Quality-control laboratories for food, water and medicines run the same liquid separations day and night, often unattended. We are a specialist maker and sell through dealers. One technician carries the instrument in, sets it up and repairs it on the bench.

The product is a high-pressure liquid chromatograph (HPLC) with a binary pump, autosampler, column oven and UV-Vis detector. It works at 15 to 30 °C with water, methanol, acetonitrile and salt buffers. A leak must be caught and must stop the run. Samples are put into vials at another bench.

It must take what laboratories already own: 12 x 32 mm vials, 1 L GL45 bottles 101 mm across, 250 mm columns 8 mm outside, and 10-32 coned fittings for 1/16 inch tube.

We have an assembly hall, a test room and a small machine shop. Regular suppliers do sheet metal, castings, machining, plastics, rubber, extrusions, printing, springs, electronics and finishing.

| Need | Target or limit |
|---|---|
| Volume | 400 systems a year |
| Width, doors shut | at most 450 mm |
| Depth, doors shut, without mains cords | at most 650 mm |
| Height over the bottles | at most 1,150 mm |
| Heaviest piece to carry | 25 kg |
| Liquid pressure | 620 bar |
| Flow at full pressure | at least 5 mL/min |
| Vials on board | at least 180 |
| Solvent | four bottles; one may break without wetting the electrics |
| Oven | two columns, 15 to 60 °C in a 25 °C room |
| Wavelength | 200 to 700 nm |
| Sampler door opened | needle stops |
| Mains | 230 V, 450 W, IEC 60320 C14 |
| Standards | IEC 61010-1, RoHS |
| Factory cost | at most €7,000 |

# The design

### Four functions in one bench place

The whole system comes to about 66 kg, so a single cabinet breaks the 25 kg limit. Separate modules side by side break the width limit: two housings wide enough for a 250 mm column with its end fittings already take 780 mm. So four modules, each 390 wide, stand on each other.

The order follows the liquid. Bottles and pump are on top, then sampler, oven and detector, so each capillary only goes to the next module. Pump and sampler are 240 high, oven and detector 150. The price is that the bottles stand high.

### What 620 bar does to a pump head

A plunger of 3.175 mm sees 62 MPa x 7.92 mm² = 491 N. The seal round it, 8 mm outside, is pushed back with 62 x 42.4 mm² = 2.6 kN, which a steel ring passes to the wash housing. The head itself is pushed forward with 62 x 50.3 mm² = 3.1 kN. Two M5 screws share that, 3,100 / (2 x 14.2) = 110 MPa, and two screws make a seal change quick. Their grade is still to be set, and a preload above 1.6 kN each that keeps the joint shut as the pressure pulses.

Heads and wash housings are milled from 316 bar, 1,600 of each a year, because buffers attack lesser steels. Behind the pressure seal lies a chamber flushed by a small peristaltic pump, so that salt doesn't dry on the plunger. What passes the second seal drips out ahead of the panel, away from spring and bush.

### A steady flow from two plungers

One plunger with a pulse damper is simpler, but it delivers nothing while it refills and compresses, and the damper's volume blurs a gradient. Two plungers in series on one camshaft avoid both. The first refills, compresses its charge by 0.8 mm and delivers; the second fills the gap. The cams keep their joint delivery constant at 4 mm a turn, or 4 x 7.92 = 31.7 µL. That holds where 0.8 mm just brings the charge to pressure; at less pressure the surplus comes out as a pulse, which the controller must even out by the camshaft's speed, as yet untried.

The torque peaks during compression: about 0.57 N m for the first plunger with its pressure partly built, plus 491 N x 0.64 mm/rad = 0.31 N m for the second. That makes 0.9 N m. A 57 mm stepper behind a 3:1 toothed belt is counted at 2 N m at the shaft; how much it keeps at 316 rpm, which is 10 mL/min, is to be tested.

Each roller carries 491 N and 26 N of spring against a static rating of 2.6 kN. Rubber mounts keep the drive's hum out of the case.

### Reaching the vials without moving them

A turntable for 180 vials would fit, but it swings every sample at each injection and wastes the corners of the case. So the racks stand still and the needle moves.

Four racks of 54 give 216 vials. They stand two deep, since depth is what the bench has left. Each pair rides on a stainless tray that slides out through the front, because the rear rack is out of reach otherwise.

The needle's arm is a cantilever, which keeps the space over the racks free. Its reach is 298 mm. With 40 N allowed for piercing a cap, a plain 12 mm plate would give 40 x 298³ / (3 x 69,000 x 7,200) = 0.7 mm. A rib 22 high along one edge brings this bending to 0.08 mm; twist and the rail block's tilt come on top, and are to be worked out.

X and Y use 42 mm steppers and belts. 0.28 N m on a 6.37 mm pulley radius gives 44 N at most, and 2 kg at 2 m/s² needs 4 N plus friction. Z and the syringe use the same motor with a 2 mm screw, rated 120 N here. The needle's slide weighs under 0.1 kg, so the resting motor holds it without a brake.

The injection valve is bought complete with its motor and a 700 bar rating. Lapped sealing faces aren't worth learning for 400 a year.

### Heating and cooling two columns

15 °C in a 25 °C room rules out a plain heater, so two 40 W Peltier modules sit between a finned exchanger and a finned sink cut from one extrusion. At 60 °C, 12 mm of foam loses roughly 0.155 m² x 0.04 / 0.012 x 35 K = 18 W. Disc springs press each module with 1,600 N on 1,600 mm², or 1 MPa, and keep pressing as the stack warms.

### A spectrum without mercury

RoHS limits the mercury lamp that could set the wavelength scale. The deuterium lamp's own lines at 486.0 and 656.1 nm do it instead. It burns alone up to 400 nm; above that a tungsten lamp shines through it behind a long-pass filter.

A bare stepper turns the grating 1.8° a step, about 51 nm. A 100:1 strain wave gear makes that 0.5 nm, with 1.5 N m for a load that is little more than friction. From the entrance slit on, the optics sit in one milled aluminium bench. A laminate spacer holds the hot lamp house off it and centres it on the entrance slit.

### Liquid in front, wires behind

Each module has a steel panel set back behind its doors. Most fittings lie in front of it, mains and boards behind. Below lies a drip tray with a leak sensor, an overflow and a waste hose; the oven senses solvent vapour instead. A leak sensed in one module stops pump and heater through a line that links all four.

The bottles stand in a closed basin. Round them it holds about 250 cm² x 5.15 cm = 1.3 L, more than a bottle.

The gantry's leads run in two loops, clamped at both ends, and the sample tube shares one of them.

### Frames and boards that modules share

The cost aim decides the case. Fully moulded housings need large tools for each module. Instead, two ABS front frames, tall and low, each serve two modules, so each tool makes 800 a year. They have 3 mm walls and 1° of draft. The case behind them is laser-cut, bent and powder-coated steel, which needs no tools and can differ from module to module. One type of controller board serves all four modules, and one motor size serves X, Y, Z and syringe.

### Building and mending it

Nuts and studs are pressed into the sheets first. Pump drives, gantry, oven chamber and optics are built on the bench and lowered into their bases. Then come front panels with frames, plumbing and wiring, rear panels, covers and doors.

Pump heads, flow cell, lamps and syringe come out from the front. Opening the lamp cover cuts the lamp supply.

### Check against the brief

- **Volume, 400 a year:** served by the shared tools and untooled sheet metal.
- **Width:** met, 391 mm over the side screws.
- **Depth:** met, 581 mm from the badges to the link cables.
- **Height:** met, 1,013 mm; 1,067 mm as a bottle is lifted out.
- **Heaviest piece:** the pump, estimated at 20 kg; to be weighed.
- **620 bar:** to be proof-tested. Valves and sensor are rated 700 bar; our own heads, purge valve and mixer are unproven.
- **Flow:** to be tested at pressure; the drive is geared for 10 mL/min.
- **Vials:** met, 216, all within the needle's travel.
- **Broken bottle:** the basin holds it, with 1.3 L; what splashes over the rim can run down the cover past its air slots, so that is to be tested.
- **Leaks:** missed for water or buffer in the oven, whose sensor only notices solvent; it drains to waste unseen. In the other modules a sensor in the tray stops the run, to be tested, but only for what drips ahead of the panel: a split in the sample tube behind it goes unseen. The oven's tray needs a flat leak sensor as well as the vapour one, since the upright type doesn't fit under the foam, and the sampler a second tray with a sensor right of the wash block, where the arm stands while the syringe drives solvent through that tube; so the shared board needs another leak input. How few drops that second tray notices is to be tested, and what drips into the wash block still goes to waste unseen, until a wall parts the wash well's overflow from the rest of the basin and that rest has its own sensor and input.
- **Vials, bottles, columns and fittings in use:** each has its seat; the vials' cells narrow to 12.0 at the foot, so that fit is to be tried.
- **Oven:** two columns fit; the temperature range is to be tested.
- **Wavelength:** met in grating travel, which reaches 800 nm; light at 200 nm is to be tested.
- **Door opened:** missed at the narrow door, in front of the syringe, which has no switch. At the wide door, in front of the needle, a switch cuts the needle's drivers, but X and Y have no brake and coast a little; to be tested. The narrow door needs a switch too, in series with the first, and the board must then cut the syringe's driver as well.
- **Mains:** 230 V and C14 met. 450 W is to be measured, since the four 150 W supplies could together give 600 W.
- **Standards:** no mercury lamp, and earth studs on every case sheet; both standards are to be certified.
- **Cost:** not costed; all parts must be priced before release. Shared frames, board and motors, sheet cases and the bought valve serve it.
- **Room and solvents:** the heat in the cases at 30 °C is to be measured. Acetonitrile attacks the ABS fronts and the acrylic window, so these need a resistant plastic or coating unless splash tests clear them.
- **Day and night:** not shown; the life of rollers, cams, seals and lamps is to be worked out.

One weak spot stays open: the needle's axes have no encoders, so a lost step shows only at the next homing, perhaps after a draw from the wrong vial. The controller must home X, Y and Z after each draw, and reject the sample if any is off. One we accept: the sample tube holds π/4 x 0.25² x 850 = 42 µL, which each injection must draw through. 
One we don't accept: on a 0.9 m bench the bottles' mouths are 1.9 m above the floor, where solvent can spill in a face, and the technician lifts the 20 kg pump to 1.5 m. The system must be sold with a bench 0.4 m high, which brings these to 1.4 and 1.0 m but adds its price and puts the detector at knee height. A bottle's mouth still passes 1.5 m as it is lifted out, so goggles stay necessary.

To the buyer: the model below still lacks the low bench, the narrow door's switch, the added leak sensing and the check for lost steps. We won't release the system until all four are in place.

design.py (build123d, millimetres) builds the pieces and their assembly, and ends with product, the parts list, where each made piece names the folder of its shop programs. Its other words: bodies: what moves as one, the first standing still; joins: how the copies of a body hold; joints: a tree, each at 0 in the pose drawn; stops: copies that meet at the end of a range; couples: gears, screws, belts and cables; followers: pushed along until they touch; springs: their two ends; cables: drawn only; order: each copy with the way it comes from, and how far; show: about six seconds of the product at work; carries: the load of its use; yearly: how many are made in a year; spec: the ratings, loads, sizes and flows of such a product; drives: what moves each axis; tools: tool points with their payload. Part 1 of 6:

FILE: design.py
"""Liquid chromatograph of four stacked modules: binary pump, autosampler, column oven and UV-Vis detector.

x runs to the right, y to the back, z up. Heights count from the underside of a module's frame.
"""

import math
from contextlib import contextmanager

from build123d import *


# ---------------------------------------------------------------- stack and housings
HALF = 195  # half the width
DEPTH = 550
TALL, LOW, STACK_GAP = 240, 150, 13
HEIGHT = {"detector": LOW, "oven": LOW, "sampler": TALL, "pump": TALL}
PANEL_Y = {"detector": 66, "oven": 44, "sampler": 66, "pump": 86}  # front of each wet panel
FOOT_D, FOOT_H, FOOT_WEB = 28, 15, 6.5
SHEET, COVER_T, LINER_T, PLATE_T = 1.52, 1.21, 0.91, 3.04  # 16, 18, 20 and 11 gauge
EDGE_BREAK = 0.3  # on the cut edges of the case and the door liners
INSET = 1  # of the steel case behind the frame
FLOOR = INSET + SHEET
LEVEL = {m: FOOT_H - INSET + sum(h + STACK_GAP for h in list(HEIGHT.values())[:k]) for k, m in enumerate(HEIGHT)}
BASE_HALF = HALF - INSET - COVER_T
PANEL_HALF, RECESS_HALF = 190.5, 176
REAR_FLANGE_HALF = 185
FEET = [(x, y) for x in (-152, 152) for y in (100, 530.25)]
SIDE_SCREW_Y, SIDE_SCREW_Z = (90, 490), 13
FLANGE_SCREW_X = (-120, 120)
FRONT_TOP_Y, REAR_SCREW_Y = 102, DEPTH - 9
CLINCH_D, STUD_D = 4.2, 4  # holes for self-clinching M3 nuts and M4 studs

# moulded frames
DRAFT, FRAME_WALL = 1, 3
FRAME_FILLET, ROOT_FILLET = 1.4, 0.8  # between the walls, and at the roots of lips, bosses and ribs
FACE, RIM, LIP, LIP_R = 24, 44, 10, 14
OPENING_HALF, SILL = 172, 16
BOSS_X, BOSS_LOW, BOSS_DROP = 184.5, 30, 60
BADGE_TOP, BADGE_FOOT, BADGE_DROP, BADGE_DRAFT = 64, 47, 26, 10
BADGE_PLATE = [(-44, 13.5), (-38, 7.5), (38, 7.5), (44, 13.5), (38, 19.5), (-38, 19.5)]
LENS = [(-162, 13), (-66, 13), (-48, 30), (-20, 30), (-29, 39), (-162, 39)]  # x, and depth under the top
LIGHT_BAR = [(-50, 33), (-27, 33), (-30, 37), (-54, 37)]
LENS_T = 1.5
LENS_PAD = [(-165, 10), (-65, 10), (-49, 25), (-8, 25), (-8, 49), (-25, 49), (-32, 42), (-165, 42)]  # behind the lens; it runs into the opening's wall
DISPLAY_BEVEL, BEVEL_W, BEVEL_DEPTH = [(-167, 50), (-30, 50), (-17, 37), (-9, 45), (-30, 66), (-167, 66)], 5, 2.5  # under the display and up its slanted end
DISPLAY_X, DISPLAY_DROP, DISPLAY_W, DISPLAY_H = -112, 26, 82, 19
BUTTON_X, BUTTON_DROP = -173.5, 25
TUBE_SLOT_X, TUBE_SLOT_W, TUBE_SLOT_DEPTH = 103, 4, 32
TAB_X, TAB_Z = -175.1, {TALL: (69, 176), LOW: (55,)}  # tabs beside the left hinges
CATCH = {TALL: [(75, TALL - 23), (135, TALL - 14.5)], LOW: [(182, 75)]}
MAGNET_D = {TALL: 6, LOW: 10}  # the larger one holds the oven's door against its gasket
CATCH_BLOCK, BAR_MAGNET = {TALL: (10, 14), LOW: (14, 15)}, (20, 4, 5)
STRIKE_L, STRIKE_W, STRIKE_SCREW = 30, 10, (-11, 11)
SPARE_POSTS, SPARE_POST_L, INSERT_D, INSERT_L = [(68, 23), (90, 23)], 11, 4, 4  # in the low doors, each with a brass insert
BUFFER = (174, 186, LIP - 1, SILL + 0.5)  # a block on the low frames' lower lip, behind the door's free corner
# The reed lies to one side of the door's magnet, where the field runs along it: 3.4 mT with the door shut, under 1 with it 10 ajar
SWITCH_MAGNET_AT, REED_OFFSET, DOOR_SWITCH_WAY = (20, TALL - 34.5), 9, (34, TALL - 20)
DOOR_SWITCH_AT = (SWITCH_MAGNET_AT[0] - REED_OFFSET, TALL - 27)

# doors
PIVOT_X, PIVOT_Y, PIN_D, PIN_L = 186, 11, 4, 16
PIN_TIGHT, PIN_FREE = 3.9, 4.2  # its holes in frame and door
DOOR_FRONT, DOOR_BACK, DOOR_WALL, DOOR_GAP = 2, 20, 2.5, 0.6
DOOR_FILLET = DOOR_WALL / 2  # between the walls
LEFT_OPEN, RIGHT_OPEN, DOOR_MOST = 105, 147, 200
SPLIT_X, SPLIT_JOG, SPLIT_Z = 102, 10, 170
WINDOW = [(-123, 60), (-80, 60), (-70, 68), (82, 68), (82, 177), (37, 177), (26, 170), (-123, 170)]
PANE_T, PANE_LAP = 3, 4
GRIP_X, GRIP_Z, GRIP_DEPTH = 180, (34, 92), 5  # finger recess of the low doors
SCOOP_X, SCOOP_Z, SCOOP_DEPTH = 138, (183, 211), 13  # in the narrow door; through it a finger hooks behind the wide door's skin
SHUT_OFF = 5  # degrees
DOOR_RIB_X = {"wide": (-165, 75, 96), "narrow": (), "low": (-165, *range(80, 181, 20))}
LINER_SCREWS = {"wide": [(-148, 179), (-148, 29), (-53, 29), (91, 29), (91, 193), (10, 193)],
                "narrow": [(160, 218), (125, 218), (172, 118), (160, 22)],
                "low": [(-160, 38), (-150, 20), (-40, 20), (71, 20), (181, 20), (181, 104), (37, 104), (-98, 88)]}

# electrics at the back of each module
SUPPLY_AT, SUPPLY_SIZE, SUPPLY_SCREW_X = (-96, 478), (159, 97, 30), (-39, 39)
BOARD_AT, BOARD_W, BOARD_L, BOARD_T, BOARD_STANDOFF = (88, 492), 190, 110, 1.6, 10
BOARD_HOLES = [(x, y) for x in (-90, -13.5, 90) for y in (-50, 36)]
USB_X, REMOTE_X, SOCKET_Z = 62, 40, INSET + BOARD_STANDOFF + BOARD_T + 5.5
BOARD_PLUGS = {"power": (-87, 4), "peltier": (-87, 20), **{f"motor {k + 1}": (-71 + 23 * k, -48) for k in range(5)}, **{f"home {k + 1}": (42 + 13 * (k % 3), -48 + 10 * (k // 3)) for k in range(5)},
               **{f"switched {k + 1}": (-76 + 12 * k, 48) for k in range(5)}, "fan": (-4, 48), "buttons": (16, 48), "display": (87, -26), "analog": (87, -3), "leak": (87, 18),
               "interlock": (68, -38), "drive 1": (-36, 4), "drive 2": (-17, 4)}
# Plugs that are wired differently differ in series or in the number of pins, so no lead fits a wrong one. The others are JST XH
PLUG_SERIES = {"power": "MSTB", "peltier": "VH", "buttons": "PH", "analog": "PH", "leak": "PH", "interlock": "PH"}
PLUG_PITCH = {"MSTB": 5.08, "VH": 3.96, "XH": 2.5, "PH": 2}
SIDE_PLUGS = ("power", "peltier", "display", "analog", "leak")  # their rows run along y
INLET_AT, INLET_SCREW_X, EARTH_AT, EXHAUST_AT = (-135, 85), (-20, 20), (-95, 60), (-20, 88)
EARTH_BASE, EARTH_COVER, EARTH_PANEL_X = (-183, 470), (-172, 488), -136
REAR_PORTS = [(183.5, 20), (183.5, 35)]  # waste out, wash solvent in
FAN_HOLES = {80: 71.5, 60: 50}
FAN_T, FAN_HOLE_D = {80: 25, 60: 15}, {80: 4.3, 60: 3.5}
AIR_INLET_Y = {TALL: (330, 390), LOW: (150, 210)}  # beside the drives, the lamp house and the heat sink
DISPLAY_WAY_X, DISPLAY_WAY_DROP, GROMMET_D = -150, 26, 7
TRAY_HALF, TRAY_L, TRAY_H, TRAY_WALL = 170, (20, 40), 10, 2
LEAK_AT, LEAK_WAY_DROP = (161, 33), 9
# A leak wets the thermistor in the drip tray, and then runs over a weir into the spout and by a hose to the waste
SPOUT_AT, SPOUT_D, SPOUT_L, WEIR_H, DRAIN_D, DRAIN_TURN, DRAIN_X = (162, 7), 6, 7.5, 2.5, 6, -50, 178
TRAY_Y = {module: RIM + (18 if module == "oven" else 1) for module in HEIGHT}
# A lip on the wet panel sheds what runs down it over the tray's rear wall. Its section: from the panel, and up from the tray's rim
DRIP_LIP_HALF, DRIP_LIP = 158, [(0, 0), (0, 2.4), (-5.5, 0.5), (-5.5, -2), (-4, -2), (-4, 0)]

# ---------------------------------------------------------------- pump
CHANNEL_X, PLUNGER_Z, DRIVE_Y, HEAD_PITCH = (-84, 22), 73, 90, 28
STAGES = ("second", "first")  # the plungers of a channel, from the left
HEAD_W, HEAD_H, HEAD_L, WASH_L = 27, 37, 24, 18
HEAD_SCREWS = [(8, 12.5), (-8, -12.5)]
HEAD_PORT, WASH_PORT = 12, 4.5  # behind the front of each
PLUNGER_D, SEAL_D, SEAL_L, RING_D, RING_L = 3.175, 8, 4, 12, 4
WASH_RING_D, WASH_RING_CORD, WASH_RING_SEAT = 13, 1, 0.75  # an O-ring, squeezed 25 %, seals the wash chamber against the head
# What passes the wash seal falls through the keeper's nose into a room round it, and leaves by a tube ahead of the wet panel
KEEPER_D, NOSE_D, NOSE_L, NOSE_BORE, NOSE_ROOM, NOSE_HOLE = 14, 10, 7.5, 6, 4.5, 2.5
WEEP_Y, WEEP_D, DRIP_TUBE_D, DRIP_TUBE_L, DRIP_TUBE_SEAT = 11.8, 2, 3, 10, 4
# the 10-32 UNF coned port for 1/16 inch tube: thread, tap drill, 40 degree cone for the ferrule, flat-bottomed pilot for the tube
PORT_D, PORT_DEPTH, PORT_DRILLED, CONE_D, CONE_ANGLE, PILOT_D, PILOT_DEPTH = 4.83, 4.8, 6, 3.6, 40, 1.65, 10.3
TUBE_D, PASSAGE_D, CROSS_D = 1.6, 0.8, 1.5
FLAT_SEATS, SEAT_GASKET_T = {8: (8, 9.5), 10: (7, 8.5), 6: (4.5, 6)}, 1  # thread and floor for check valve, pressure sensor and mixer plug
# The cams keep the sum of both plungers' speeds constant. Within a turn the first plunger refills, compresses its charge, takes over,
# delivers and hands back; the second delivers meanwhile, and refills from the first. Strokes in mm, ends of the phases in degrees
NET_STROKE, COMPRESSION, PHASES = 4, 0.8, (120, 170, 200, 330, 360)
CAM_TOP, CAM_W, CAM_Y, ROLLER_D, ROLLER_W, ROLLER_PIN_D, ROLLER_PIN_L = 15, 10, 87, 16, 7.8, 7, 14  # needle track roller RSTO 5
ROD_D, BUSH_D, BUSH_Y, BUSH_L = 18, 22, 36, 20
ROD_R = ROD_D / 2 - 0.035  # it runs free in the bush, whose bore closes as it is pressed in
ROD_Y, ROD_L, ROLLER_Y, GUIDE_PIN_Y = 25, 45, 64, 32  # at the forward end of the stroke
FORK_W, FORK_DEPTH, KEYWAY_W, KEYWAY_END, KEYWAY_FLOOR = ROLLER_W + 0.4, 15.5, 3.3, 11.35, 6.5
KEEPER_L, SPRING_SEAT_Y = 3, 22
SPRING_D, SPRING_WIRE, SPRING_COILS, SPRING_FREE = 11, 1, 5, 32
SPRING_PILOT_D, SPRING_PILOT_L, SPRING_LEAD_IN = SPRING_D - 2 * SPRING_WIRE - 0.5, 2, 0.5  # on keeper and plunger: they centre the spring's ends
HOUSING_HALF, HOUSING_L, HOUSING_BOTTOM, HOUSING_TOP = 34, 112, -30, 26
CHAMBER_HALF, CHAMBER_Y = 23, (58, 105)
JOURNAL_D, CAM_BEARING_D, CAM_BEARING_W = 15, 32, 9  # 6002
CAM_SHOULDER = HOUSING_HALF - CAM_BEARING_W - 0.15  # the side plates stand clear of the bearings
BEARING_SEAT_D, ROLLER_PIN_HOLE, GUIDE_PIN_HOLE = CAM_BEARING_D - 0.02, ROLLER_PIN_D - 0.03, 2.97  # press fits
JOURNAL_R, SHAFT_END, SHAFT_FLAT, SHAFT_FLAT_END = JOURNAL_D / 2 + 0.004, -61, 5, -48  # k5
PLATE_SCREWS = [(50, 16), (50, -20), (104, -22)]
LID_SCREWS = [(-28.5, 62), (28.5, 62)]
PUMP_MOTOR_Y, PUMP_BELT_X, BIG_PULLEY_R, SMALL_PULLEY_R = 150, -46, 28.3, 9.2  # HTD 3M, 60 and 20 teeth
NEMA_23_HOLES, NEMA_23_HOLE_D, NEMA_23_EAR = 47.14, 5.1, 5  # plain holes in the motor's flange
TAKE_UP = 3  # each belt's motor slides so far in its slots
MOUNT_H, MOUNTS = 15, [(x, y) for x in (-22.5, 22.5) for y in (52, 170)]
FLAG_X, CAM_SENSOR_Y = 39, CAM_Y - 19
PURGE_AT, PURGE_SCREW_X, PURGE_L, PURGE_FLAT = (-32, 135), (-23.5, 23.5), 40, 16
PURGE_RING_D, PURGE_RING_L = 30, 5
PURGE_INLET_X, PURGE_CROSS, PURGE_WASTE, PURGE_SEAT = (-5.5, 5.5), 14, 23, 20
STEM_BORE, STEM_LEAD_IN, STEM_NUT_D, STEM_NUT_L, STEM_RING_Z, SEAT_D, SEAT_HOLE, BALL_D = 6.1, 0.4, 12, 10, 25.5, 2, 1.2, 3
SENSOR_WEEP_D, SENSOR_WEEP_Z = 1.5, 7.6  # a leak at the pressure sensor's gasket drips out ahead of the panel
KNOB_D, KNOB_Z = 22, (42, 54)
RINSE_AT, RINSE_SCREW_Z = (-111, 161), (-24.5, 24.5)
HOLDER_AT, HOLDER_W, HOLDER_H, HOLDER_SCREW_Z = (-144, 21), 34, 36, (8, 28)
HOLDER_SLOT, HOLDER_SLOT_W = (7.5, 22.5), 7
PURGE_BUTTONS = [(-9 + 21 * k, 181) for k in range(4)]
SELECTORS, SELECTOR_PORT_X, SELECTOR_SCREW_X = [(120, 181), (120, 162)], (-14, 0, 14), (-25.5, 25.5)
DEGASSERS, DEGASSER_PORT_X = [(120, 134), (120, 114)], (-13, 13)
VACUUM_AT, VACUUM_SCREWS = (120, 86), [(0, 9), (-12, -1), (12, -1)]
MIXER_AT, MIXER_SIZE, MIXER_PORT_X, MIXER_SCREW_X = (120, 57), (38, 12, 28), (-9, 9), (-13, 13)
MIXER_BORE, RIBBONS, RIBBON_L, RIBBON_T = 3, 8, 3, 0.4  # the eight ribbons split the stream into 256 layers
GROMMET_AT = (120, 31)
DUCT_Y, DUCT_X, DUCT_FAN_AT, DUCT_SCREW_X = 310, (-145, 75), (-32, 64), (-110, 40)
WELL_HALF, WELL_Y, WELL_DEPTH, WELL_WALL = 116, (128, 388), 54, 2.5
WELL_RIM, WELL_SEAL_T, WELL_SCREWS = 15, 1, [(x, y) for x in (-125.5, 125.5) for y in (170, 346)]
STEP_DRIVES, STEP_DRIVE_SIZE = [(-65, 383), (60, 383)], (118, 75, 34)
BOTTLES = [(x, y) for x in (-57, 47) for y in (188, 325)]

# ---------------------------------------------------------------- autosampler
BAY = (-169.5, 104, 15, 161)  # opening: left, right, bottom, top
DECK_STANDOFF, DECK_POST = 15, (70, 300)  # the deck lies above the sill
DECK = INSET + DECK_STANDOFF + COVER_T
WELL_PITCH, RACK_COLUMNS, RACK_ROWS, RACK_H, RACK_WALL, RACK_NOSE = 14, 6, 9, 23, 1.6, 10  # for 12 x 32 vials
RACK_X, RACK_Y = (-124, -27), (162, 298)
RACK_W, RACK_L = RACK_COLUMNS * WELL_PITCH + RACK_WALL, RACK_ROWS * WELL_PITCH + RACK_WALL
HANDLE_X, HANDLE_Z, HANDLE_D, HANDLE_R = 32, 15, 4, 7
# Each pair of racks stands on a tray that draws out between two guides, and a magnet holds it home. Two pins under a rack's nose
# place it within 0.3, and keep one that is turned round from sitting down
SLED_W, SLED_Y, SLED_LIP, RACK_PIN_X, RACK_PIN_D, RACK_PIN_L = 87, (72, 378), 12, (-20, 20), 3, 8
RACK_Z, RACK_PIN_Y, RACK_PIN_HOLE = DECK + SHEET, (RACK_L + RACK_NOSE - RACK_WALL) / 2, RACK_PIN_D - 0.07
SLED_STOP_SIZE, SLED_STOP_SCREW_X, SLED_MAGNET_Z = (40, 12, 13), (-13, 13), 7.5
GUIDE_PITCH = RACK_X[1] - RACK_X[0]
GUIDE_X, GUIDE_W = [RACK_X[0] + (k - 0.5) * GUIDE_PITCH for k in range(3)], GUIDE_PITCH - SLED_W - 0.6
GUIDE_H, GUIDE_Y, GUIDE_SCREW_Y = 13, (76, 396), (110, 335)
DECK_POSTS = [(x, y) for x in GUIDE_X for y in GUIDE_SCREW_Y] + [DECK_POST]
RACK_STOP_Y, RACK_STOP_H, RACK_STOP_SCREW_X = sum(RACK_Y) / 2, 29, (-25, 25)
WASH_AT, WASH_SIZE, WASH_SCREW_Y = (64, 66), (52, 170, 24), (40, 110)
# The wash well stands in a tower and spills over a notch. It wets 29.5 of the needle, more than a vial does, and holds 205 microlitres
# round it, which one stroke of the syringe drives out from below
TOWER_D, TOWER_H, WASH_WELL_D, WASH_WELL_DEPTH, SPILL_W, SPILL_DEPTH, WASTE_WELL_D, WASTE_WELL_OFF = 9, 38, 3, 33, 2.4, 2, 9, 16
OVERTRAVEL = 2  # from the outer rows and from the wash well to the rails' end stops
NEEDLE_X = -162  # parked at its home switch, 3 left of the first column
NEEDLE_Y = RACK_Y[0] + (RACK_ROWS - 1) * WELL_PITCH / 2 - OVERTRAVEL  # and just ahead of the front racks' last row
# right of the racks, the controller keeps the needle behind the injection valve
X_TRAVEL, Y_TRAVEL, Z_TRAVEL = (0, 232), (-(RACK_ROWS - 1) * WELL_PITCH, RACK_Y[1] - RACK_Y[0] + 2 * OVERTRAVEL), (0, 60)
# profile rails: rail width and height, block width, length and top, its holes along and across, rail screws
RAILS = {"MGN15": (15, 10, 32, 58, 16, 25, 25, (-40, 40, 120, 200, 240)),
         "MGN12": (12, 8, 27, 35, 13, 15, 20, (-115, -40, 60, 135)),
         "MGN9": (9, 6.5, 20, 29, 10, 10, 15, (22, 62))}
RAIL_PITCH = {"MGN15": 40, "MGN12": 25, "MGN9": 20}
BELT_R, BELT_T, BELT_W, BELT_OFF = 6.1, 0.7, 6, 6  # the back of a GT2 belt on 20 teeth; its middle off the wall or arm
BELT_RUN = BELT_R + BELT_T / 2
BELT_SHAFT_L = 20  # from the motor's face: the shaft ends within its pulley, clear of the z motor
CLAMP_SCREWS, CLAMP_L, CLAMP_H, CLAMP_SLOT_W, CLAMP_SLOT_DEPTH = [(-3.5, -4.6), (3.5, -4.6)], 14, 10.4, 0.8, 6.8
WALL_Y, WALL_HALF, WALL_TOP, WALL_SCREW_X = 426, 186, 218, (-120, 0, 120)
GUSSET_X, GUSSET_LEG, GUSSET_SCREW_X, GUSSET_SCREWS = 190, (35, 80), 19, (45, 70)
WALL_WAY = (110, 30)  # for the leads
X_BLOCK, X_RAIL_Z, X_BELT_Z, X_MOTOR_X, X_IDLER_X = -102, 155, 190, -158, 172
CARRIAGE_Y = WALL_Y - RAILS["MGN15"][4] - 8
ARM_Z, ARM_T, ARM_FRONT, ARM_RIGHT, Y_RAIL_X = 187, 12, 77, -82, -120
ARM_SCREWS = [(-127, 193), (-127, 209), (-114, 193)]
Y_BELT_X, Y_MOTOR_Y, Y_IDLER_Y, Y_CLAMP = -90, 378, 86, -2
HEAD_T = 6.5
HEAD_Z = ARM_Z - RAILS["MGN12"][4] - HEAD_T
# about the needle
COLUMN_X, COLUMN_T, COLUMN_SCREW_Y, Z_RAIL_Y, Z_SCREW = -16, 6, (-21, -8), -14, (3, 28)
HUB_H, HUB_WAY_D = 11, 11  # with the slide down, the needle and its fitting lift out through the carriage
Z_BLOCK, SLIDE_H, NEEDLE_TIP, FOOT_Z, FOOT_TOP, FOOT_SCREW_Y, NUT_SCREW = 149, 16, RACK_Z + 65, RACK_Z + 38.5, 80, (-5, 5), 7
# The moving leads are clamped at both ends of each loop: a rolling one on the arm, and a hanging one behind the wall.
# The sample tube shares the first, and leaves the arm by a clamp on its right edge
RIB_TOP, LANE_X, BUNDLE_D, CABLE_CLAMP_W, CABLE_CLAMP_H = 221, -116.5, 3.5, {"small": TUBE_D, "narrow": 9, "wide": 16.4}, 5
TUBE_CLAMP_AT = (ARM_RIGHT, 262, ARM_Z + ARM_T / 2)
Y_LOOP_X, Y_LOOP_Y, Y_LOOP_Z, Y_LOOP_SCREWS, Y_LOOP_CLAMP_Y, ARM_CLAMP_Y = 23.5, (-26, -9), RIB_TOP + 4.5, [(8, -21), (8, -14)], -6, 234
RIB_CLAMP_Y, Y_SENSOR_Z = (170, 310), 207
X_LOOP_SCREWS, X_LOOP_END, X_LOOP_CLAMP_Y, WALL_CLAMP_AT = [(-127, 386), (-127, 396)], 464, 456, (0, 80)
X_SENSOR_AT, Y_SENSOR_Y, Z_SENSOR_AT = (X_BLOCK - 12, X_RAIL_Z - 22), NEEDLE_Y + Y_TRAVEL[0] - 12, (4.5, Z_BLOCK)
SLIDE_X = (COLUMN_X + RAILS["MGN9"][4], COLUMN_X + RAILS["MGN9"][4] + 17)
SYRINGE_X, SYRINGE_Y, SYRINGE_VALVE_Z, SYRINGE_BLOCK = 141, 49, 198, 82
SYRINGE_SCREW_Y, SYRINGE_WALL_X, SYRINGE_MOTOR_Z, SYRINGE_FOOT_Y = 100, 164, 116, (86, 114)
SYRINGE_NUT_X, SYRINGE_SENSOR_AT = SYRINGE_X - 3, (SYRINGE_SCREW_Y + 17, SYRINGE_BLOCK)
SYRINGE_SLIDE_X = (SYRINGE_WALL_X - RAILS["MGN9"][4] - 27, SYRINGE_WALL_X - RAILS["MGN9"][4])
HOLE_PLUGS = [(122, 126), (162, 126), (122, 42)]
VALVE_AT, VALVE_Y, STATOR_TOP, VALVE_SCREWS = (69, 104), 79, 24, [(-17, -17), (17, -17), (-4, 29)]  # its fittings hang over the drip tray
VALVE_WALL_X, VALVE_FEET = 108, [(121, VALVE_Y + 27), (121, VALVE_Y + 55)]
LOOP_Y, LOOP_TAG_AT = 36, (55, 73)
COIL_AT, COIL_R, COIL_TIE_Z = (96, 54, 130), (6, 24), (132, 126)  # the syringe's buffer tube, and the ties on its left and right
UNIONS = [(48, 137), (91, 72), (78, 68)]  # needle, spare, wash solvent

# ---------------------------------------------------------------- column oven
OVEN_MOUTH = [(-168, 29), (168, 29), (168, 111), (-9, 111), (-27, 93), (-168, 93)]
OVEN_HALF, OVEN_Z, OVEN_BACK, FOAM_T = 172, (25, 115), 100, 12
OVEN_FANS = [(x, 58) for x in (-105, 0, 105)]
OVEN_POSTS, OVEN_POST_L = [(x, z) for x in (-160, 160) for z in (35, 105)], 40
ROUND_POSTS = [(x, 56.5) for x in (-160, 160)]  # between the exchanger's fins
OVEN_SLOTS, OVEN_SLOT_W = [(100, 109, 123), (104, 19, 31)], 3  # for the column's capillaries, over and under the mouth: x, foot and head
COLUMN_HOLDER_X, COLUMN_Y, COLUMN_Z, COLUMN_SCREW_Z = (-52, 52), 66, (51, 79, 104), (38, 95)
PROBE_AT, CUTOUT_AT, OVEN_SENSOR_SCREW_X = (0, 97), (130, 100), (-12, 12)
VAPOUR_AT = (-130, 100)
SINK_BASE, FIN_H, FIN_PITCH, FINS, SINK_L = 6, 20, 9, 7, 200
PELTIER_X, PELTIER_W, PELTIER_T, COLD_BLOCK_T, STACK_SCREW_Z = (-60, 60), 40, 4, 7.94, (-36, 36)
# Each module lies in thermal paste between milled faces. Its two screws press disc springs by 0.3, to 800 N each: 1 MPa
SINK_STOCK, DISC_SPRINGS = 0.5, (10, 4.2, 2.6)
OVEN_MID = sum(OVEN_Z) / 2
EXCHANGER_Y = OVEN_BACK + OVEN_POST_L + SINK_BASE
SINK_Y = EXCHANGER_Y + PELTIER_T + COLD_BLOCK_T
FOAM_Y = (RIM + 6, EXCHANGER_Y + FOAM_T - 0.2)
OVEN_WALL_SCREW_X, OVEN_WIRE_X, FAN_POST_L = (-90, 90), 125, 20
GASKET_T = 6.35  # each of two layers; the door's pad squeezes them by 0.7, which puts 9 N on a magnet that holds 20
# a dam round the floor keeps a leak from the liner's open edges, and two holes lead it to the drip tray
OVEN_DRAINS, DAM_W, DAM_T = [(x, TRAY_Y["oven"] + TRAY_L[0] / 2) for x in (-142, 142)], 4, 2.5
# the clips: seats for 8 and 6.35 columns, closer than these by the preload, with which the upper jaw presses 4.5 and 14 N
CLIP_SEATS, CLIP_PRELOAD, CLIP_GAP, CLIP_JAW, CLIP_SLIT, CLIP_ROOT = [(COLUMN_Y, 8), (COLUMN_Y + 9, 6.35)], 0.1, 5.6, 5, 4, 94

# ---------------------------------------------------------------- detector
BEAM_Y, BEAM_Z = 115, 52
BENCH_X, BENCH_Y, BENCH_TOP, BENCH_WALL = (-50, 150), (80, 270), 84, 8
BENCH_BOTTOM = FLOOR + MOUNT_H
BENCH_POSTS, LAMP_POST = [(-30, 250), (130, 250), (50, 100)], (-145, 140)
BENCH_LID_SCREWS = [(x, y) for x in (BENCH_X[0] + 5, BENCH_X[1] - 5) for y in (BENCH_Y[0] + 5, BENCH_Y[1] - 5)]
GRATING_AT, MIRROR_X, BAFFLE_X, SPLITTER_X, LENS_RIB = (25, 230), (0, 50), 74, 87, (94, 100)
HOLDER_TOP, HOLDER_SET_Z = BENCH_TOP - BEAM_Z - 2.5, BENCH_TOP - BEAM_Z - 8
MIRROR_TURN = 45 - math.degrees(math.atan2(GRATING_AT[0] - MIRROR_X[0], GRATING_AT[1] - BEAM_Y)) / 2
MIRROR_T, DIODE_SCREW_Z, GRATING_SENSOR_AT = 4, (-15, 15), (GRATING_AT[0], GRATING_AT[1] + 26)
LID_WAY = (GRATING_SENSOR_AT[0] + 21, GRATING_SENSOR_AT[1])
GRATING_RANGE = (-2, 31)  # from zero order; 1200 lines a mm give 254 nm at 9 degrees and 800 nm at 29.4
LAMP_X, LAMP_BORE, LAMP_SCREW = (-138, -90), (20, 32), (14, 21)  # tungsten, deuterium
# Two lenses of 12 mm focus image the filament in the deuterium lamp's window, and that on the entrance slit; a third images the exit slit in the cell.
LENSES = {"large": (12, 5.6, 2), "small": (10, 4.4, 2), "cell": (8, 3.6, 1.8)}  # across, middle and rim
# The lamp house's bore narrows in steps (diameter, x of its floor): the large lens, the small one and the filter each lie on one.
LAMP_STEPS, FILTER_T = [(12, -67.5), (10, -115), (8, -127), (6.5, LAMP_X[0])], 2
SPIGOT_L, SPIGOT_BORE, SPIGOT_LEAD_IN = (9.7, 5), 8, 0.4  # the spacer's spigots centre the lamp house on the entrance slit; the longer one keeps the large lens
CELL_LENS_SEAT, BEAM_BORE = LENS_RIB[0] + 2.5, 6  # the cell lens centres in the drill's cone
# Mirrors, slits and splitter stand on a shelf. A dowel places each slit within 0.05, and the walls of its pocket the splitter's holder.
SHELF_Z, SHELF_Y = BEAM_Z - 10, 130
SLIT_T, SLIT_W, SLIT_H, SLIT_FOOT, SLIT_DOWEL, SLIT_SCREW, DOWEL_DEPTH = 0.3, 14, 19, 12, (7.5, -4), (7.5, 3), 5
SPLITTER_T, SPLITTER_HOLDER_H, SPLITTER_SCREW_Y = 0.5, 24, 12  # the splitter is thin, so that the beam through it stays on the cell's axis
LAMP_HOUSE_X, LAMP_HOUSE_L, LAMP_HOUSE_TOP, LAMP_EAR_Y, LAMP_EAR_Z = (-160, -54), 70, 98, 162, (34, 66)
LAMP_FAN_AT, LAMP_FIN_PITCH, LAMP_FIN_GAP, LAMP_FIN_H = (sum(LAMP_HOUSE_X) / 2, BEAM_Y), 12.5, 6.5, 18
LAMP_SOCKETS = [(-140, 74.5), (-112, 74.5)]  # their screws, within reach behind the lamp cover
LAMP_COVER, LAMP_THUMB = (-165, -45, 16, 82), (-52, 44)
LAMP_SUPPLY_AT, INTERLOCK_AT = (-122, 300), (-116, BEAM_Z - 22)
PLUNGER_OFF, SWITCH_H = 9, 11  # the cover presses the interlock's plunger in by 2 of its 3
CELL_X, CELL_THUMBS, CELL_PORT_Z, CELL_HOLDER_T, CELL_TOP, CELL_POCKET = 112, [(12, 26), (-12, -26)], (-12, 12), 12, 14, 11
# the holder's boss passes the wet panel and seats on the bench, in whose reamed hole the cell's stem is centred
CELL_Y, CELL_BOSS, CELL_D = PANEL_Y["detector"] - 0.5, (32, 60), 14
# the cell's compartment drains from its floor, by a barb and a black hose under the holder, into the drip tray
CELL_DRAIN_D, CELL_DRAIN_Y, CELL_DRAIN_Z, CELL_DRAIN_WAY = 6, BENCH_Y[0] + 16, 22, 10.5

# ---------------------------------------------------------------- features
RIGHT, LEFT, BACK, FRONT, UP, DOWN = (1, 0, 0), (-1, 0, 0), (0, 1, 0), (0, -1, 0), (0, 0, 1), (0, 0, -1)
ADD, CUT = Mode.ADD, Mode.SUBTRACT
ORIGIN = [(0, 0, 0)]
PITCH = {2.5: 0.45, 3: 0.5, 4: 0.7, PORT_D: 0.794, 5: 0.8, 6: 1, 6.35: 0.907, 8: 1, 10: 1, 12: 0.75, 22: 3, 45: 4}
TAP_DRILL = {2.5: 2.05, 3: 2.5, 4: 3.3, PORT_D: 4.1, 5: 4.2, 6: 5, 8: 7, 10: 9}
CLEAR = {2.5: 2.9, 3: 3.4, 4: 4.5, 5: 5.5}
POINT = 1 / math.tan(math.radians(59))  # of a 118 degree drill, for each mm of radius

# turned pieces: (radius, z)
RING_PROFILE = [(1.65, 0), (RING_D / 2 - 0.32, 0), (RING_D / 2 - 0.02, 0.3), (RING_D / 2 - 0.02, RING_L - 0.3), (RING_D / 2 - 0.32, RING_L), (1.65, RING_L)]
SPRING_PILOT = [(SPRING_PILOT_D / 2, 0), (SPRING_PILOT_D / 2, SPRING_PILOT_L - SPRING_LEAD_IN), (SPRING_PILOT_D / 2 - SPRING_LEAD_IN, SPRING_PILOT_L)]
KEEPER_PROFILE = [(NOSE_BORE / 2, -NOSE_L), (NOSE_D / 2 - 0.3, -NOSE_L), (NOSE_D / 2, 0.3 - NOSE_L), (NOSE_D / 2, -2), (KEEPER_D / 2 - 0.3, -2), (KEEPER_D / 2 + 0.01, -1.7), (KEEPER_D / 2 + 0.01, 0),
                  (BUSH_D / 2 - 0.03, 0), (BUSH_D / 2 - 0.03, KEEPER_L - 0.4), (BUSH_D / 2 - 0.43, KEEPER_L), *[(r, KEEPER_L + z) for r, z in SPRING_PILOT],
                  (2, KEEPER_L + SPRING_PILOT_L), (2, NOSE_ROOM - NOSE_L), (NOSE_BORE / 2, NOSE_ROOM - NOSE_L)]
BUSH_PROFILE = [(ROD_D / 2, 0), (BUSH_D / 2 + 0.015, 0), (BUSH_D / 2 + 0.015, BUSH_L - 0.6), (BUSH_D / 2 - 0.385, BUSH_L), (ROD_D / 2, BUSH_L)]
ROD_PROFILE = [(0, 0), (ROD_R - 0.5, 0), (ROD_R, 0.5), (ROD_R, ROD_L - 0.5), (ROD_R - 0.5, ROD_L), (0, ROD_L)]
STEM_NUT_PROFILE = [(4, 0), (STEM_NUT_D / 2 - 0.38, 0), (STEM_NUT_D / 2 + 0.02, 0.6), (STEM_NUT_D / 2 + 0.02, STEM_NUT_L), (4, STEM_NUT_L)]
# The ball lies between two cones, on rings 1.5 across: 115 N at 620 bar. Once it touches, the stem can follow it by 0.75.
BALL_IN_CONE = BALL_D / 2 * math.hypot(1, POINT)  # from the cone's tip to the ball's middle
BALL_Z = PURGE_SEAT - POINT * SEAT_D / 2 + BALL_IN_CONE
STEM_TIP, STEM_THREAD, BALL_POCKET_D = BALL_Z - 0.4, (32, 39.5), BALL_D - 0.05
KNOB_PROFILE = [(BALL_POCKET_D / 2, STEM_TIP), (2, STEM_TIP), (2.2, STEM_TIP + 0.2), (2.2, 23.5), (3, 24.3), (3, STEM_RING_Z - 0.65), (2.25, STEM_RING_Z - 0.65), (2.25, STEM_RING_Z + 0.65),
                (3, STEM_RING_Z + 0.65), (3, STEM_THREAD[0] - 1), (4, STEM_THREAD[0]), (4, STEM_THREAD[1]), (3.3, STEM_THREAD[1]), (3.3, KNOB_Z[0]), (KNOB_D / 2 - 0.5, KNOB_Z[0]),
                (KNOB_D / 2, KNOB_Z[0] + 0.5), (KNOB_D / 2, KNOB_Z[1] - 1), (KNOB_D / 2 - 1, KNOB_Z[1]), (0, KNOB_Z[1]), (0, BALL_Z + BALL_IN_CONE),
                (BALL_POCKET_D / 2, BALL_Z + BALL_IN_CONE - POINT * BALL_POCKET_D / 2)]


def at(point, way=UP, across=None):
    """The place at point whose z runs along way, and whose x along across."""
    return Plane(origin=point, z_dir=way, x_dir=across or (BACK if abs(way[0]) > 0.99 else RIGHT)).location


def square(side, about=(0, 0), other=None):
    return [(about[0] + u * side / 2, about[1] + v * (other or side) / 2) for u, v in ((-1, -1), (1, -1), (1, 1), (-1, 1))]


def corners(x0, x1, y0, y1):
    return [(x0, y0), (x1, y0), (x1, y1), (x0, y1)]


def shifted(points, by):
    return [(u + by[0], v + by[1]) for u, v in points]


def on_x(x, points):
    return [(x, u, v) for u, v in points]


def on_y(y, points):
    return [(u, y, v) for u, v in points]


def on_z(z, points):
    return [(u, v, z) for u, v in points]


def anticlockwise(points):
    return points if sum(a[0] * b[1] - b[0] * a[1] for a, b in zip(points, points[1:] + points[:1])) > 0 else points[::-1]


def grown(points, by):
    """The polygon with each side moved outward."""
    points, out = anticlockwise(list(points)), []
    for a, b, c in zip(points[-1:] + points, points, points[1:] + points[:1]):
        m, n = (Vector(q[1] - p[1], p[0] - q[0]).normalized() for p, q in ((a, b), (b, c)))
        out.append(tuple(Vector(b) + (m + n) * (by / (1 + m.dot(n))))[:2])
    return out


def outline(points, r=0):
    with BuildSketch() as sketch:
        Polygon(*anticlockwise(list(points)), align=None)
        if r:
            fillet(sketch.vertices(), r)
    return sketch.sketch


def front(y):
    """The plane at y, seen from the front: x, z. It extrudes toward the viewer."""
    return Plane.XZ.offset(-y)


def prism(points, plane, depth, mode=ADD, r=0):
    extrude(plane * outline(points, r), depth, dir=plane.z_dir, mode=mode)


def drafted(points, plane, depth, mode=ADD, r=0, angle=DRAFT):
    """A prism that narrows away from its plane."""
    if r:
        solid = Solid.extrude_taper(outline(points, r).face(), (0, 0, abs(depth)), angle)
    else:
        foot, head = on_z(0, grown(points, 0)), on_z(abs(depth), grown(points, -abs(depth) * math.tan(math.radians(angle))))
        sides = [[foot[k - 1], foot[k], head[k], head[k - 1]] for k in range(len(foot))]
        solid = Solid(Shell([Face(Wire.make_polygon(face)) for face in (foot[::-1], head, *sides)]))
    add(plane.location * (solid if depth > 0 else solid.mirror(Plane.XY)), mode=mode)


def block(x0, x1, y0, y1, z0, z1, mode=ADD):
    with Locations((min(x0, x1), min(y0, y1), min(z0, z1))):
        Box(abs(x1 - x0), abs(y1 - y0), abs(z1 - z0), align=Align.MIN, mode=mode)


def turned(profile, points=ORIGIN, way=UP, mode=ADD):
    """The (radius, height) profile revolved about way, at each point."""
    solid = Solid.revolve((Plane.XZ * outline(profile)).face(), 360, Axis.Z)
    add([at(p, way) * solid for p in points], mode=mode)


def rods(points, way, d, length, mode=ADD):
    with Locations(*[at(p, way) for p in points]):
        Cylinder(d / 2, length, align=(Align.CENTER, Align.CENTER, Align.MIN), mode=mode)


def disc(d, z0, z1, mode=ADD):
    rods([(0, 0, min(z0, z1))], UP, d, abs(z1 - z0), mode)


def hexagon(flats, z0, z1, mode=ADD):
    r = flats / math.sqrt(3)
    prism([(r * math.cos(k * math.pi / 3), r * math.sin(k * math.pi / 3)) for k in range(6)], Plane.XY.offset(z0), z1 - z0, mode)


def knurl(d, z0, z1, count, groove=1):
    rods([(d / 2 * math.cos(2 * math.pi * k / count), d / 2 * math.sin(2 * math.pi * k / count), z0) for k in range(count)], UP, groove, z1 - z0, CUT)


def holes(points, way, d, depth):
    rods(points, way, d, depth, CUT)


def drilled(points, way, d, depth):
    turned([(0, 0), (d / 2, 0), (d / 2, depth), (0, depth + POINT * d / 2)], points, way, CUT)


def tapped(points, way, d, depth):
    """Blind threads, drilled three pitches deeper."""
    holes(points, way, d, depth)
    drilled(points, way, TAP_DRILL[d], round(depth + 3 * PITCH[d], 1))


def port_cone():
    """Radius and depth at both ends of a port's cone."""
    top = PORT_DRILLED + POINT * (TAP_DRILL[PORT_D] - CONE_D) / 2
    length = (CONE_D - PILOT_D) / 2 / math.tan(math.radians(CONE_ANGLE / 2))
    return [(CONE_D / 2, top), (PILOT_D / 2, top + length)]


def ports(points, way, reach=0):
    """Coned ports, each with its passage."""
    mouth = [(0, 0), (PORT_D / 2, 0), (PORT_D / 2, PORT_DEPTH), (TAP_DRILL[PORT_D] / 2, PORT_DEPTH), (TAP_DRILL[PORT_D] / 2, PORT_DRILLED)]
    turned([*mouth, *port_cone(), (PILOT_D / 2, PILOT_DEPTH), (0, PILOT_DEPTH)], points, way, CUT)
    if reach:
        drilled(points, way, PASSAGE_D, reach)


def flat_seat(point, way, d):
    """A thread with a flat floor for a gasket."""
    holes([point], way, d, FLAT_SEATS[d][0])
    holes([point], way, TAP_DRILL[d], FLAT_SEATS[d][1])


def ferrule():
    """Under a fitting's thread: the port's cone closes it on the tube."""
    (r, top), (tip, end) = port_cone()
    turned([(0, 0), (r, 0), (r, -top), ((r + 3 * tip) / 4, -(top + 3 * end) / 4), (0, -(top + 3 * end) / 4)])


def nose(d, top):
    """The thread of what screws into a flat seat, and the face that squeezes its gasket."""
    depth, floor = FLAT_SEATS[d]
    disc(d, 0.5 - depth, top)
    disc(TAP_DRILL[d] - 0.2, SEAT_GASKET_T - floor, 0)


def thread(points, way, d, length, male=False):
    return [{"male": male, "d": d, "pitch": PITCH[d], "from": list(p), "to": list(Vector(p) + Vector(way) * length)} for p in points]


def sockets(threads):
    """The tapped holes of a bought unit."""
    for t in threads:
        if not t["male"]:
            way = Vector(t["to"]) - Vector(t["from"])
            if t["d"] == PORT_D:
                ports([t["from"]], tuple(way.normalized()))
            else:
                holes([t["from"]], tuple(way.normalized()), t["d"], way.length)


def flange(start, end, inward, up, height, t):
    """A square bend of inside radius t with its flange. start to end is its outside corner."""
    plane = Plane(origin=start, x_dir=inward, z_dir=Vector(inward).cross(Vector(up)))
    with BuildSketch(plane) as section:
        with Locations((2 * t, 2 * t)):
            Circle(2 * t)
            Circle(t, mode=CUT)
        Rectangle(2 * t, 2 * t, align=Align.MIN, mode=Mode.INTERSECT)
        with Locations((0, 2 * t)):
            Rectangle(t, height - 2 * t, align=Align.MIN)
    run = Vector(end) - Vector(start)
    extrude(section.sketch, run.length, dir=run.normalized())


def grille(centres, y, t, d, slot=3.6, web=2.4):
    """Rings of slots in an upright sheet, on four spokes."""
    with BuildSketch() as rings:
        r = d / 2
        while r > slot + web:
            Circle(r)
            Circle(r - slot, mode=CUT)
            r -= slot + web
        Rectangle(d + 2, web, mode=CUT)
        Rectangle(web, d + 2, mode=CUT)
    for x, z in centres:
        extrude(front(y) * Pos(x, z) * rings.sketch, t, dir=BACK, mode=CUT)


def slots(plane, centres, length, width, depth):
    with BuildSketch(plane) as row:
        with Locations(*centres):
            SlotOverall(length, width)
    extrude(row.sketch, depth, mode=CUT)


def motor_slots(plane, about, pilot, side, d, t):
    """For a motor's pilot and screws, along the plane's x."""
    slots(plane, [about], pilot + TAKE_UP, pilot, t)
    slots(plane, square(side, about), CLEAR[d] + TAKE_UP, CLEAR[d], t)


def from_top(h, points):
    return [(x, h - drop) for x, drop in points]


def block_holes(size, about=(0, 0), upright=False):
    along, across = RAILS[size][5:7]
    return square(across, about, along) if upright else square(along, about, across)

# ---------------------------------------------------------------- frames and doors
def frame_opening(h):
    wing = [(OPENING_HALF, 19), (97, 19), (82, 34), (-14, 34)] if h == TALL else [(OPENING_HALF, 22), (58, 22), (50, 30), (-10, 30)]
    return [(-OPENING_HALF, SILL), (OPENING_HALF, SILL), *from_top(h, [*wing, (-30, 50), (-OPENING_HALF, 50)])]


def frame_bosses(h):
    return [(x, z) for x in (-BOSS_X, BOSS_X) for z in (BOSS_LOW, h - BOSS_DROP)]


def pivots(h):
    return [(-PIVOT_X, PIVOT_Y), (PIVOT_X, PIVOT_Y)] if h == TALL else [(-PIVOT_X, PIVOT_Y)]


def edges_at(shape, y):
    """The edges that lie in the plane at y."""
    return shape.edges().filter_by(lambda e: all(abs(e.position_at(k).Y - y) < 0.001 for k in (0, 0.5, 1)))


def frame_blank(h, wall=0):
    """The frame's ring with its two lips; with a wall, the room inside them."""
    lean = math.tan(math.radians(DRAFT))
    with BuildPart() as blank:
        drafted(grown(corners(-HALF, HALF, 0, h), -wall), front(RIM), RIM - wall)
        fillet(blank.faces().sort_by(Axis.Y)[0].edges().sort_by(SortBy.LENGTH)[:2], LIP_R - wall)
        if not wall:
            fillet([e for e in blank.edges() if e.bounding_box().size.Z < 1 and e.bounding_box().min.Y < RIM - 1], 2.5)
        # room for the doors between the lips
        drafted(grown(corners(-HALF - 9, HALF + 9, LIP, h - LIP), wall + lean * FACE), front(0), -FACE - wall, CUT)
        fillet(edges_at(blank, FACE + wall).sort_by(SortBy.LENGTH)[-2:], wall or ROOT_FILLET)
    return blank.part


def frame_hollow(h, wall=0):
    """What the opening takes from the frame's ring."""
    with BuildPart() as hollow:
        drafted(grown(frame_opening(h), wall + math.tan(math.radians(DRAFT)) * (RIM - FACE + 2)), front(FACE - 2), FACE - 2 - RIM)
    return hollow.part


def badge_outline(h, drop):
    """Its slanted sides run up to drop under the frame's top."""
    shoulder = BADGE_TOP + (BADGE_TOP - BADGE_FOOT) * (LIP - drop) / (BADGE_DROP - LIP)
    return from_top(h, [(-shoulder, drop), (-BADGE_FOOT, BADGE_DROP), (BADGE_FOOT, BADGE_DROP), (shoulder, drop)])


def tube_slots(h, wall=0):
    """Through the lips, for the tubes between modules."""
    x, w = TUBE_SLOT_X, TUBE_SLOT_W
    for foot, head, z0, z1 in ((x + 3, x - 2, -2, SILL + 6), (x - 3, x + 4, h - 26, h + 2)):
        drafted(grown([(foot - w / 2, z0), (foot + w / 2, z0), (head + w / 2, z1), (head - w / 2, z1)], wall), front(-1), -TUBE_SLOT_DEPTH - wall, CUT)


def frame_body(h):
    """The frame's outside."""
    with BuildPart() as body:
        add(frame_blank(h))
        drafted(badge_outline(h, 2), front(FACE), FACE + 1, angle=BADGE_DRAFT)
        fillet(edges_at(body, FACE).filter_by(lambda e: abs(e.center().X) < BADGE_TOP and e.length < 2 * BADGE_TOP), ROOT_FILLET)
        if h == LOW:
            drafted(corners(*BUFFER), front(FACE), FACE - DOOR_BACK - 1)
        add(frame_hollow(h), mode=CUT)
        drafted(grown(from_top(h, LENS), 0.2), front(FACE), -LENS_T, CUT)
        tube_slots(h)
        drafted([(-64, -1), (-56, LIP - 3), (56, LIP - 3), (64, -1)], front(-0.5), -1.2, CUT, angle=30)
        # the catch's block round its magnet, and the seat of the narrow door's magnet
        drafted(square(CATCH_BLOCK[h][0], CATCH[h][0], CATCH_BLOCK[h][1]), front(FACE), FACE - DOOR_BACK - 0.3)
        turned([(0, -4), (MAGNET_D[h] / 2 + 0.1, -4), (MAGNET_D[h] / 2 + 0.05, 1), (0, 1)], on_y(FACE, CATCH[h][:1]), BACK, CUT)
        for middle in CATCH[h][1:]:
            prism(square(BAR_MAGNET[0] + 0.2, middle, BAR_MAGNET[1] + 0.2), front(FACE), -1, CUT)
        drafted(from_top(h, BADGE_PLATE), front(-1), -0.5, CUT, angle=30)
        drafted(grown(from_top(h, DISPLAY_BEVEL), BEVEL_W), front(FACE), -BEVEL_DEPTH, CUT, angle=math.degrees(math.atan2(BEVEL_W, BEVEL_DEPTH)))
        for z in TAB_Z[h]:
            drafted(corners(TAB_X, TAB_X + 2.6, z - 7, z + 7), front(FACE), 9)
    return body.part


def badge_room(h):
    """The room inside the badge. It opens into the upper lip's over its whole width."""
    back = FACE + 2 * FRAME_WALL
    with BuildPart() as room:
        drafted(grown(badge_outline(h, -LIP), FRAME_WALL * (math.tan(math.radians(BADGE_DRAFT)) - 1)), front(back), back - 2.5, angle=BADGE_DRAFT)
        drafted(corners(-HALF, HALF, 0, h - LIP / 2), front(back), back, Mode.INTERSECT)
        fillet(room.edges() - edges_at(room, back), FRAME_FILLET)
    return room.part


def frame_room(h):
    """The room inside the frame, with round corners between its walls."""
    under = FACE + FRAME_WALL
    with BuildPart() as room:
        add(frame_blank(h, FRAME_WALL))
        fillet(edges_at(room, FRAME_WALL).filter_by(Axis.X), FRAME_FILLET)
        add(frame_hollow(h, FRAME_WALL), mode=CUT)
        fillet(room.faces().filter_by(Plane.XZ).filter_by_position(Axis.Y, FACE, RIM - 1)[0].inner_wires()[0].edges(), FRAME_FILLET)
        tube_slots(h, FRAME_WALL)
        fillet(room.edges().filter_by(lambda e: abs(e.center().X - TUBE_SLOT_X) < LIP and e.bounding_box().size.Y > RIM - under), ROOT_FILLET)
        add(badge_room(h))
        if h == LOW:
            drafted(grown(corners(*BUFFER), -0.7 * FRAME_WALL), front(under + 2), FACE - DOOR_BACK + 1)
        drafted(from_top(h, LENS_PAD), front(FACE), -LENS_T - FRAME_WALL, CUT)
    return room.part


def make_frame(h, drill=True):
    with BuildPart() as frame:
        add(frame_body(h))
        add(frame_room(h), mode=CUT)
        under = FACE + FRAME_WALL
        turned([(0, 0), (3.7, 0), (3.5, RIM - under), (0, RIM - under)], on_y(under, frame_bosses(h)), BACK)
        fillet(edges_at(frame, under).filter_by(lambda e: e.is_closed), ROOT_FILLET)
        turned([(0, 0), (1.45, 0), (1.3, RIM - under), (0, RIM - under)], on_y(RIM, frame_bosses(h)), FRONT, CUT)
        drafted(square(DISPLAY_W, (DISPLAY_X, h - DISPLAY_DROP), DISPLAY_H), front(under + LENS_T), FRAME_WALL, CUT)
        holes([(BUTTON_X, FACE, h - BUTTON_DROP)], BACK, 8.2, FRAME_WALL)
        if drill:
            holes(on_z(0, pivots(h)), UP, PIN_TIGHT, LIP)
            holes(on_z(h, pivots(h)), DOWN, PIN_TIGHT, LIP)
    return frame.part


def door_outline(kind):
    h = LOW if kind == "low" else TALL
    low, top, notch = LIP + DOOR_GAP, h - LIP - DOOR_GAP, h - BADGE_DROP - 1.2
    badge = [(BADGE_TOP + 1.5, top), (BADGE_FOOT + 0.5, notch), (-BADGE_FOOT - 0.5, notch), (-BADGE_TOP - 1.5, top)]
    split = [(SPLIT_X, low), (SPLIT_X, SPLIT_Z), (SPLIT_X + SPLIT_JOG, SPLIT_Z + SPLIT_JOG), (SPLIT_X + SPLIT_JOG, top)]
    if kind == "narrow":
        return [(HALF, top), (HALF, low), *shifted(split, (1.2, 0))]
    return [(-HALF, top), (-HALF, low), *(split if kind == "wide" else [(HALF, low), (HALF, top)]), *badge]


def finger_recess(points, depth, angle, wall):
    with BuildPart() as recess:
        drafted(grown(points, wall), front(DOOR_FRONT), -depth - wall, angle=angle)
        fillet(recess.edges() - edges_at(recess, DOOR_FRONT), DOOR_FILLET + wall)
    return recess.part


def door_body(kind, wall=0):
    """A shut door's outside; with a wall, the room inside it, with round corners between its walls."""
    with BuildPart() as body:
        drafted(grown(door_outline(kind), -wall), front(DOOR_BACK), DOOR_BACK - DOOR_FRONT - wall)
        heels = [e for e in body.faces().sort_by(Axis.Y)[0].edges() if abs(e.center().X) > PIVOT_X]
        fillet(heels, HALF - PIVOT_X - wall)
        if kind == "low":
            add(finger_recess(corners(GRIP_X, HALF + 20, *GRIP_Z), GRIP_DEPTH, 15, wall), mode=CUT)
        if kind == "narrow":
            add(finger_recess(corners(SPLIT_X - 10, SCOOP_X, *SCOOP_Z), SCOOP_DEPTH, 10, wall), mode=CUT)
        if wall:
            fillet(body.edges() - edges_at(body, DOOR_BACK), DOOR_FILLET)
    return body.part


def finger_way():
    """The notch in the wide door's free edge. The mould's halves shut on each other along its leaning faces."""
    with BuildPart() as way:
        drafted(corners(SPLIT_X + SPLIT_JOG - 6, SPLIT_X + SPLIT_JOG + 2, *SCOOP_Z), front(DOOR_BACK), DOOR_BACK - DOOR_FRONT - DOOR_WALL, angle=SHUT_OFF)
    return way.part


def strike_screws(kind):
    return across(STRIKE_SCREW, CATCH[TALL][0]) if kind == "wide" else upright(STRIKE_SCREW, CATCH[LOW][0])


def make_door(kind, drill=True):
    h = LOW if kind == "low" else TALL
    inside, seat = DOOR_FRONT + DOOR_WALL, DOOR_BACK - LINER_T
    with BuildPart() as door:
        add(door_body(kind))
        add(door_body(kind, DOOR_WALL), mode=CUT)
        for x in DOOR_RIB_X[kind]:
            drafted(corners(x - 0.75, x + 0.75, h - 34 if kind == "low" or x < 0 else h - 20, h - LIP - 2), front(inside), -10, angle=0.6)
            fillet(door.edges(Select.NEW), ROOT_FILLET)
        if kind == "wide":  # rim round the window
            drafted(grown(WINDOW, PANE_LAP + 2.3), front(inside), inside - DOOR_BACK, angle=0.6)
            drafted(grown(WINDOW, PANE_LAP + 0.6), front(DOOR_BACK), DOOR_BACK - inside, CUT, angle=0.6)
            window = front(inside) * outline(WINDOW)
            fillet(edges_at(door, inside).filter_by(lambda e: e.distance_to(window) < PANE_LAP + 3), ROOT_FILLET)
        turned([(0, 0), (3, 0), (2.8, seat - inside), (0, seat - inside)], on_y(inside, LINER_SCREWS[kind]), BACK)
        fillet(edges_at(door, inside).filter_by(lambda e: e.is_closed), ROOT_FILLET)
        turned([(0, 0), (1.2, 0), (1.05, seat - inside), (0, seat - inside)], on_y(seat, LINER_SCREWS[kind]), FRONT, CUT)
        if kind != "narrow":
            drafted(square(DISPLAY_W + 6, (DISPLAY_X, h - DISPLAY_DROP), DISPLAY_H), front(inside), DOOR_WALL, CUT, r=2)
            drafted(grown(from_top(h, LIGHT_BAR), 0.3), front(inside), DOOR_WALL, CUT)
            for z in TAB_Z[h]:  # the heel swings past the frame's tabs
                drafted(corners(-HALF - 1, -HALF + DOOR_WALL + 1, z - 9, z + 9), front(DOOR_BACK), 2.5, CUT)
            # posts of the strike, and the collar of the power button's cap
            foot, head = inside + (kind == "low") * (GRIP_DEPTH - 2), DOOR_BACK - SHEET
            turned([(0, 0), (3, 0), (2.8, head - foot), (0, head - foot)], on_y(foot, strike_screws(kind)), BACK)
            turned([(0, 0), (1.2, 0), (1.05, 8.8), (0, 8.8)], on_y(head, strike_screws(kind)), FRONT, CUT)
            turned([(0, 0), (6, 0), (5.9, 6), (0, 6)], [(BUTTON_X, inside, h - BUTTON_DROP)], BACK)
            turned([(0, 0), (4.05, 0), (4.15, DOOR_WALL + 6), (0, DOOR_WALL + 6)], [(BUTTON_X, DOOR_FRONT, h - BUTTON_DROP)], BACK, CUT)
        else:
            drafted(corners(CATCH[TALL][1][0] - 11, CATCH[TALL][1][0] + 11, h - LIP - 5, h), front(DOOR_BACK), 1.5, CUT)  # the liner's tab, which the magnet holds
        if kind == "low":
            top, seat = SPARE_POST_L, SPARE_POST_L - INSERT_L
            turned([(1.6, 0), (4.2, 0), (4, top), (INSERT_D / 2, top), (INSERT_D / 2, seat), (1.7, seat)], on_y(inside, from_top(h, SPARE_POSTS)), BACK)
        if kind == "wide":
            # the finger's way behind the skin, the window, and a post for the door switch's magnet
            add(finger_way(), mode=CUT)
            prism(WINDOW, front(inside), DOOR_WALL, CUT, r=5)
            post = DOOR_BACK - 5 - inside
            turned([(1.6, 0), (3.6, 0), (3.4, post), (1.75, post)], on_y(inside, [SWITCH_MAGNET_AT]), BACK)
        if drill:
            holes([(PIVOT_X if kind == "narrow" else -PIVOT_X, PIVOT_Y, 0)], UP, PIN_FREE, h)
    return door.part


def brushed(sheet, t):
    """A sheet with its cut edges broken. Round holes stay square, and so do the short shoulders in the corners of a rear panel."""
    def straight(edge, length):
        return edge.geom_type == GeomType.LINE and abs(edge.length - length) < 0.001

    with BuildPart() as piece:
        add(sheet)
        cuts = piece.faces().filter_by(lambda face: any(straight(e, t) for e in face.edges()))
        chamfer(cuts.edges().filter_by(lambda e: not (e.is_closed or straight(e, t) or straight(e, PANEL_HALF - REAR_FLANGE_HALF))), EDGE_BREAK)
    return piece.part
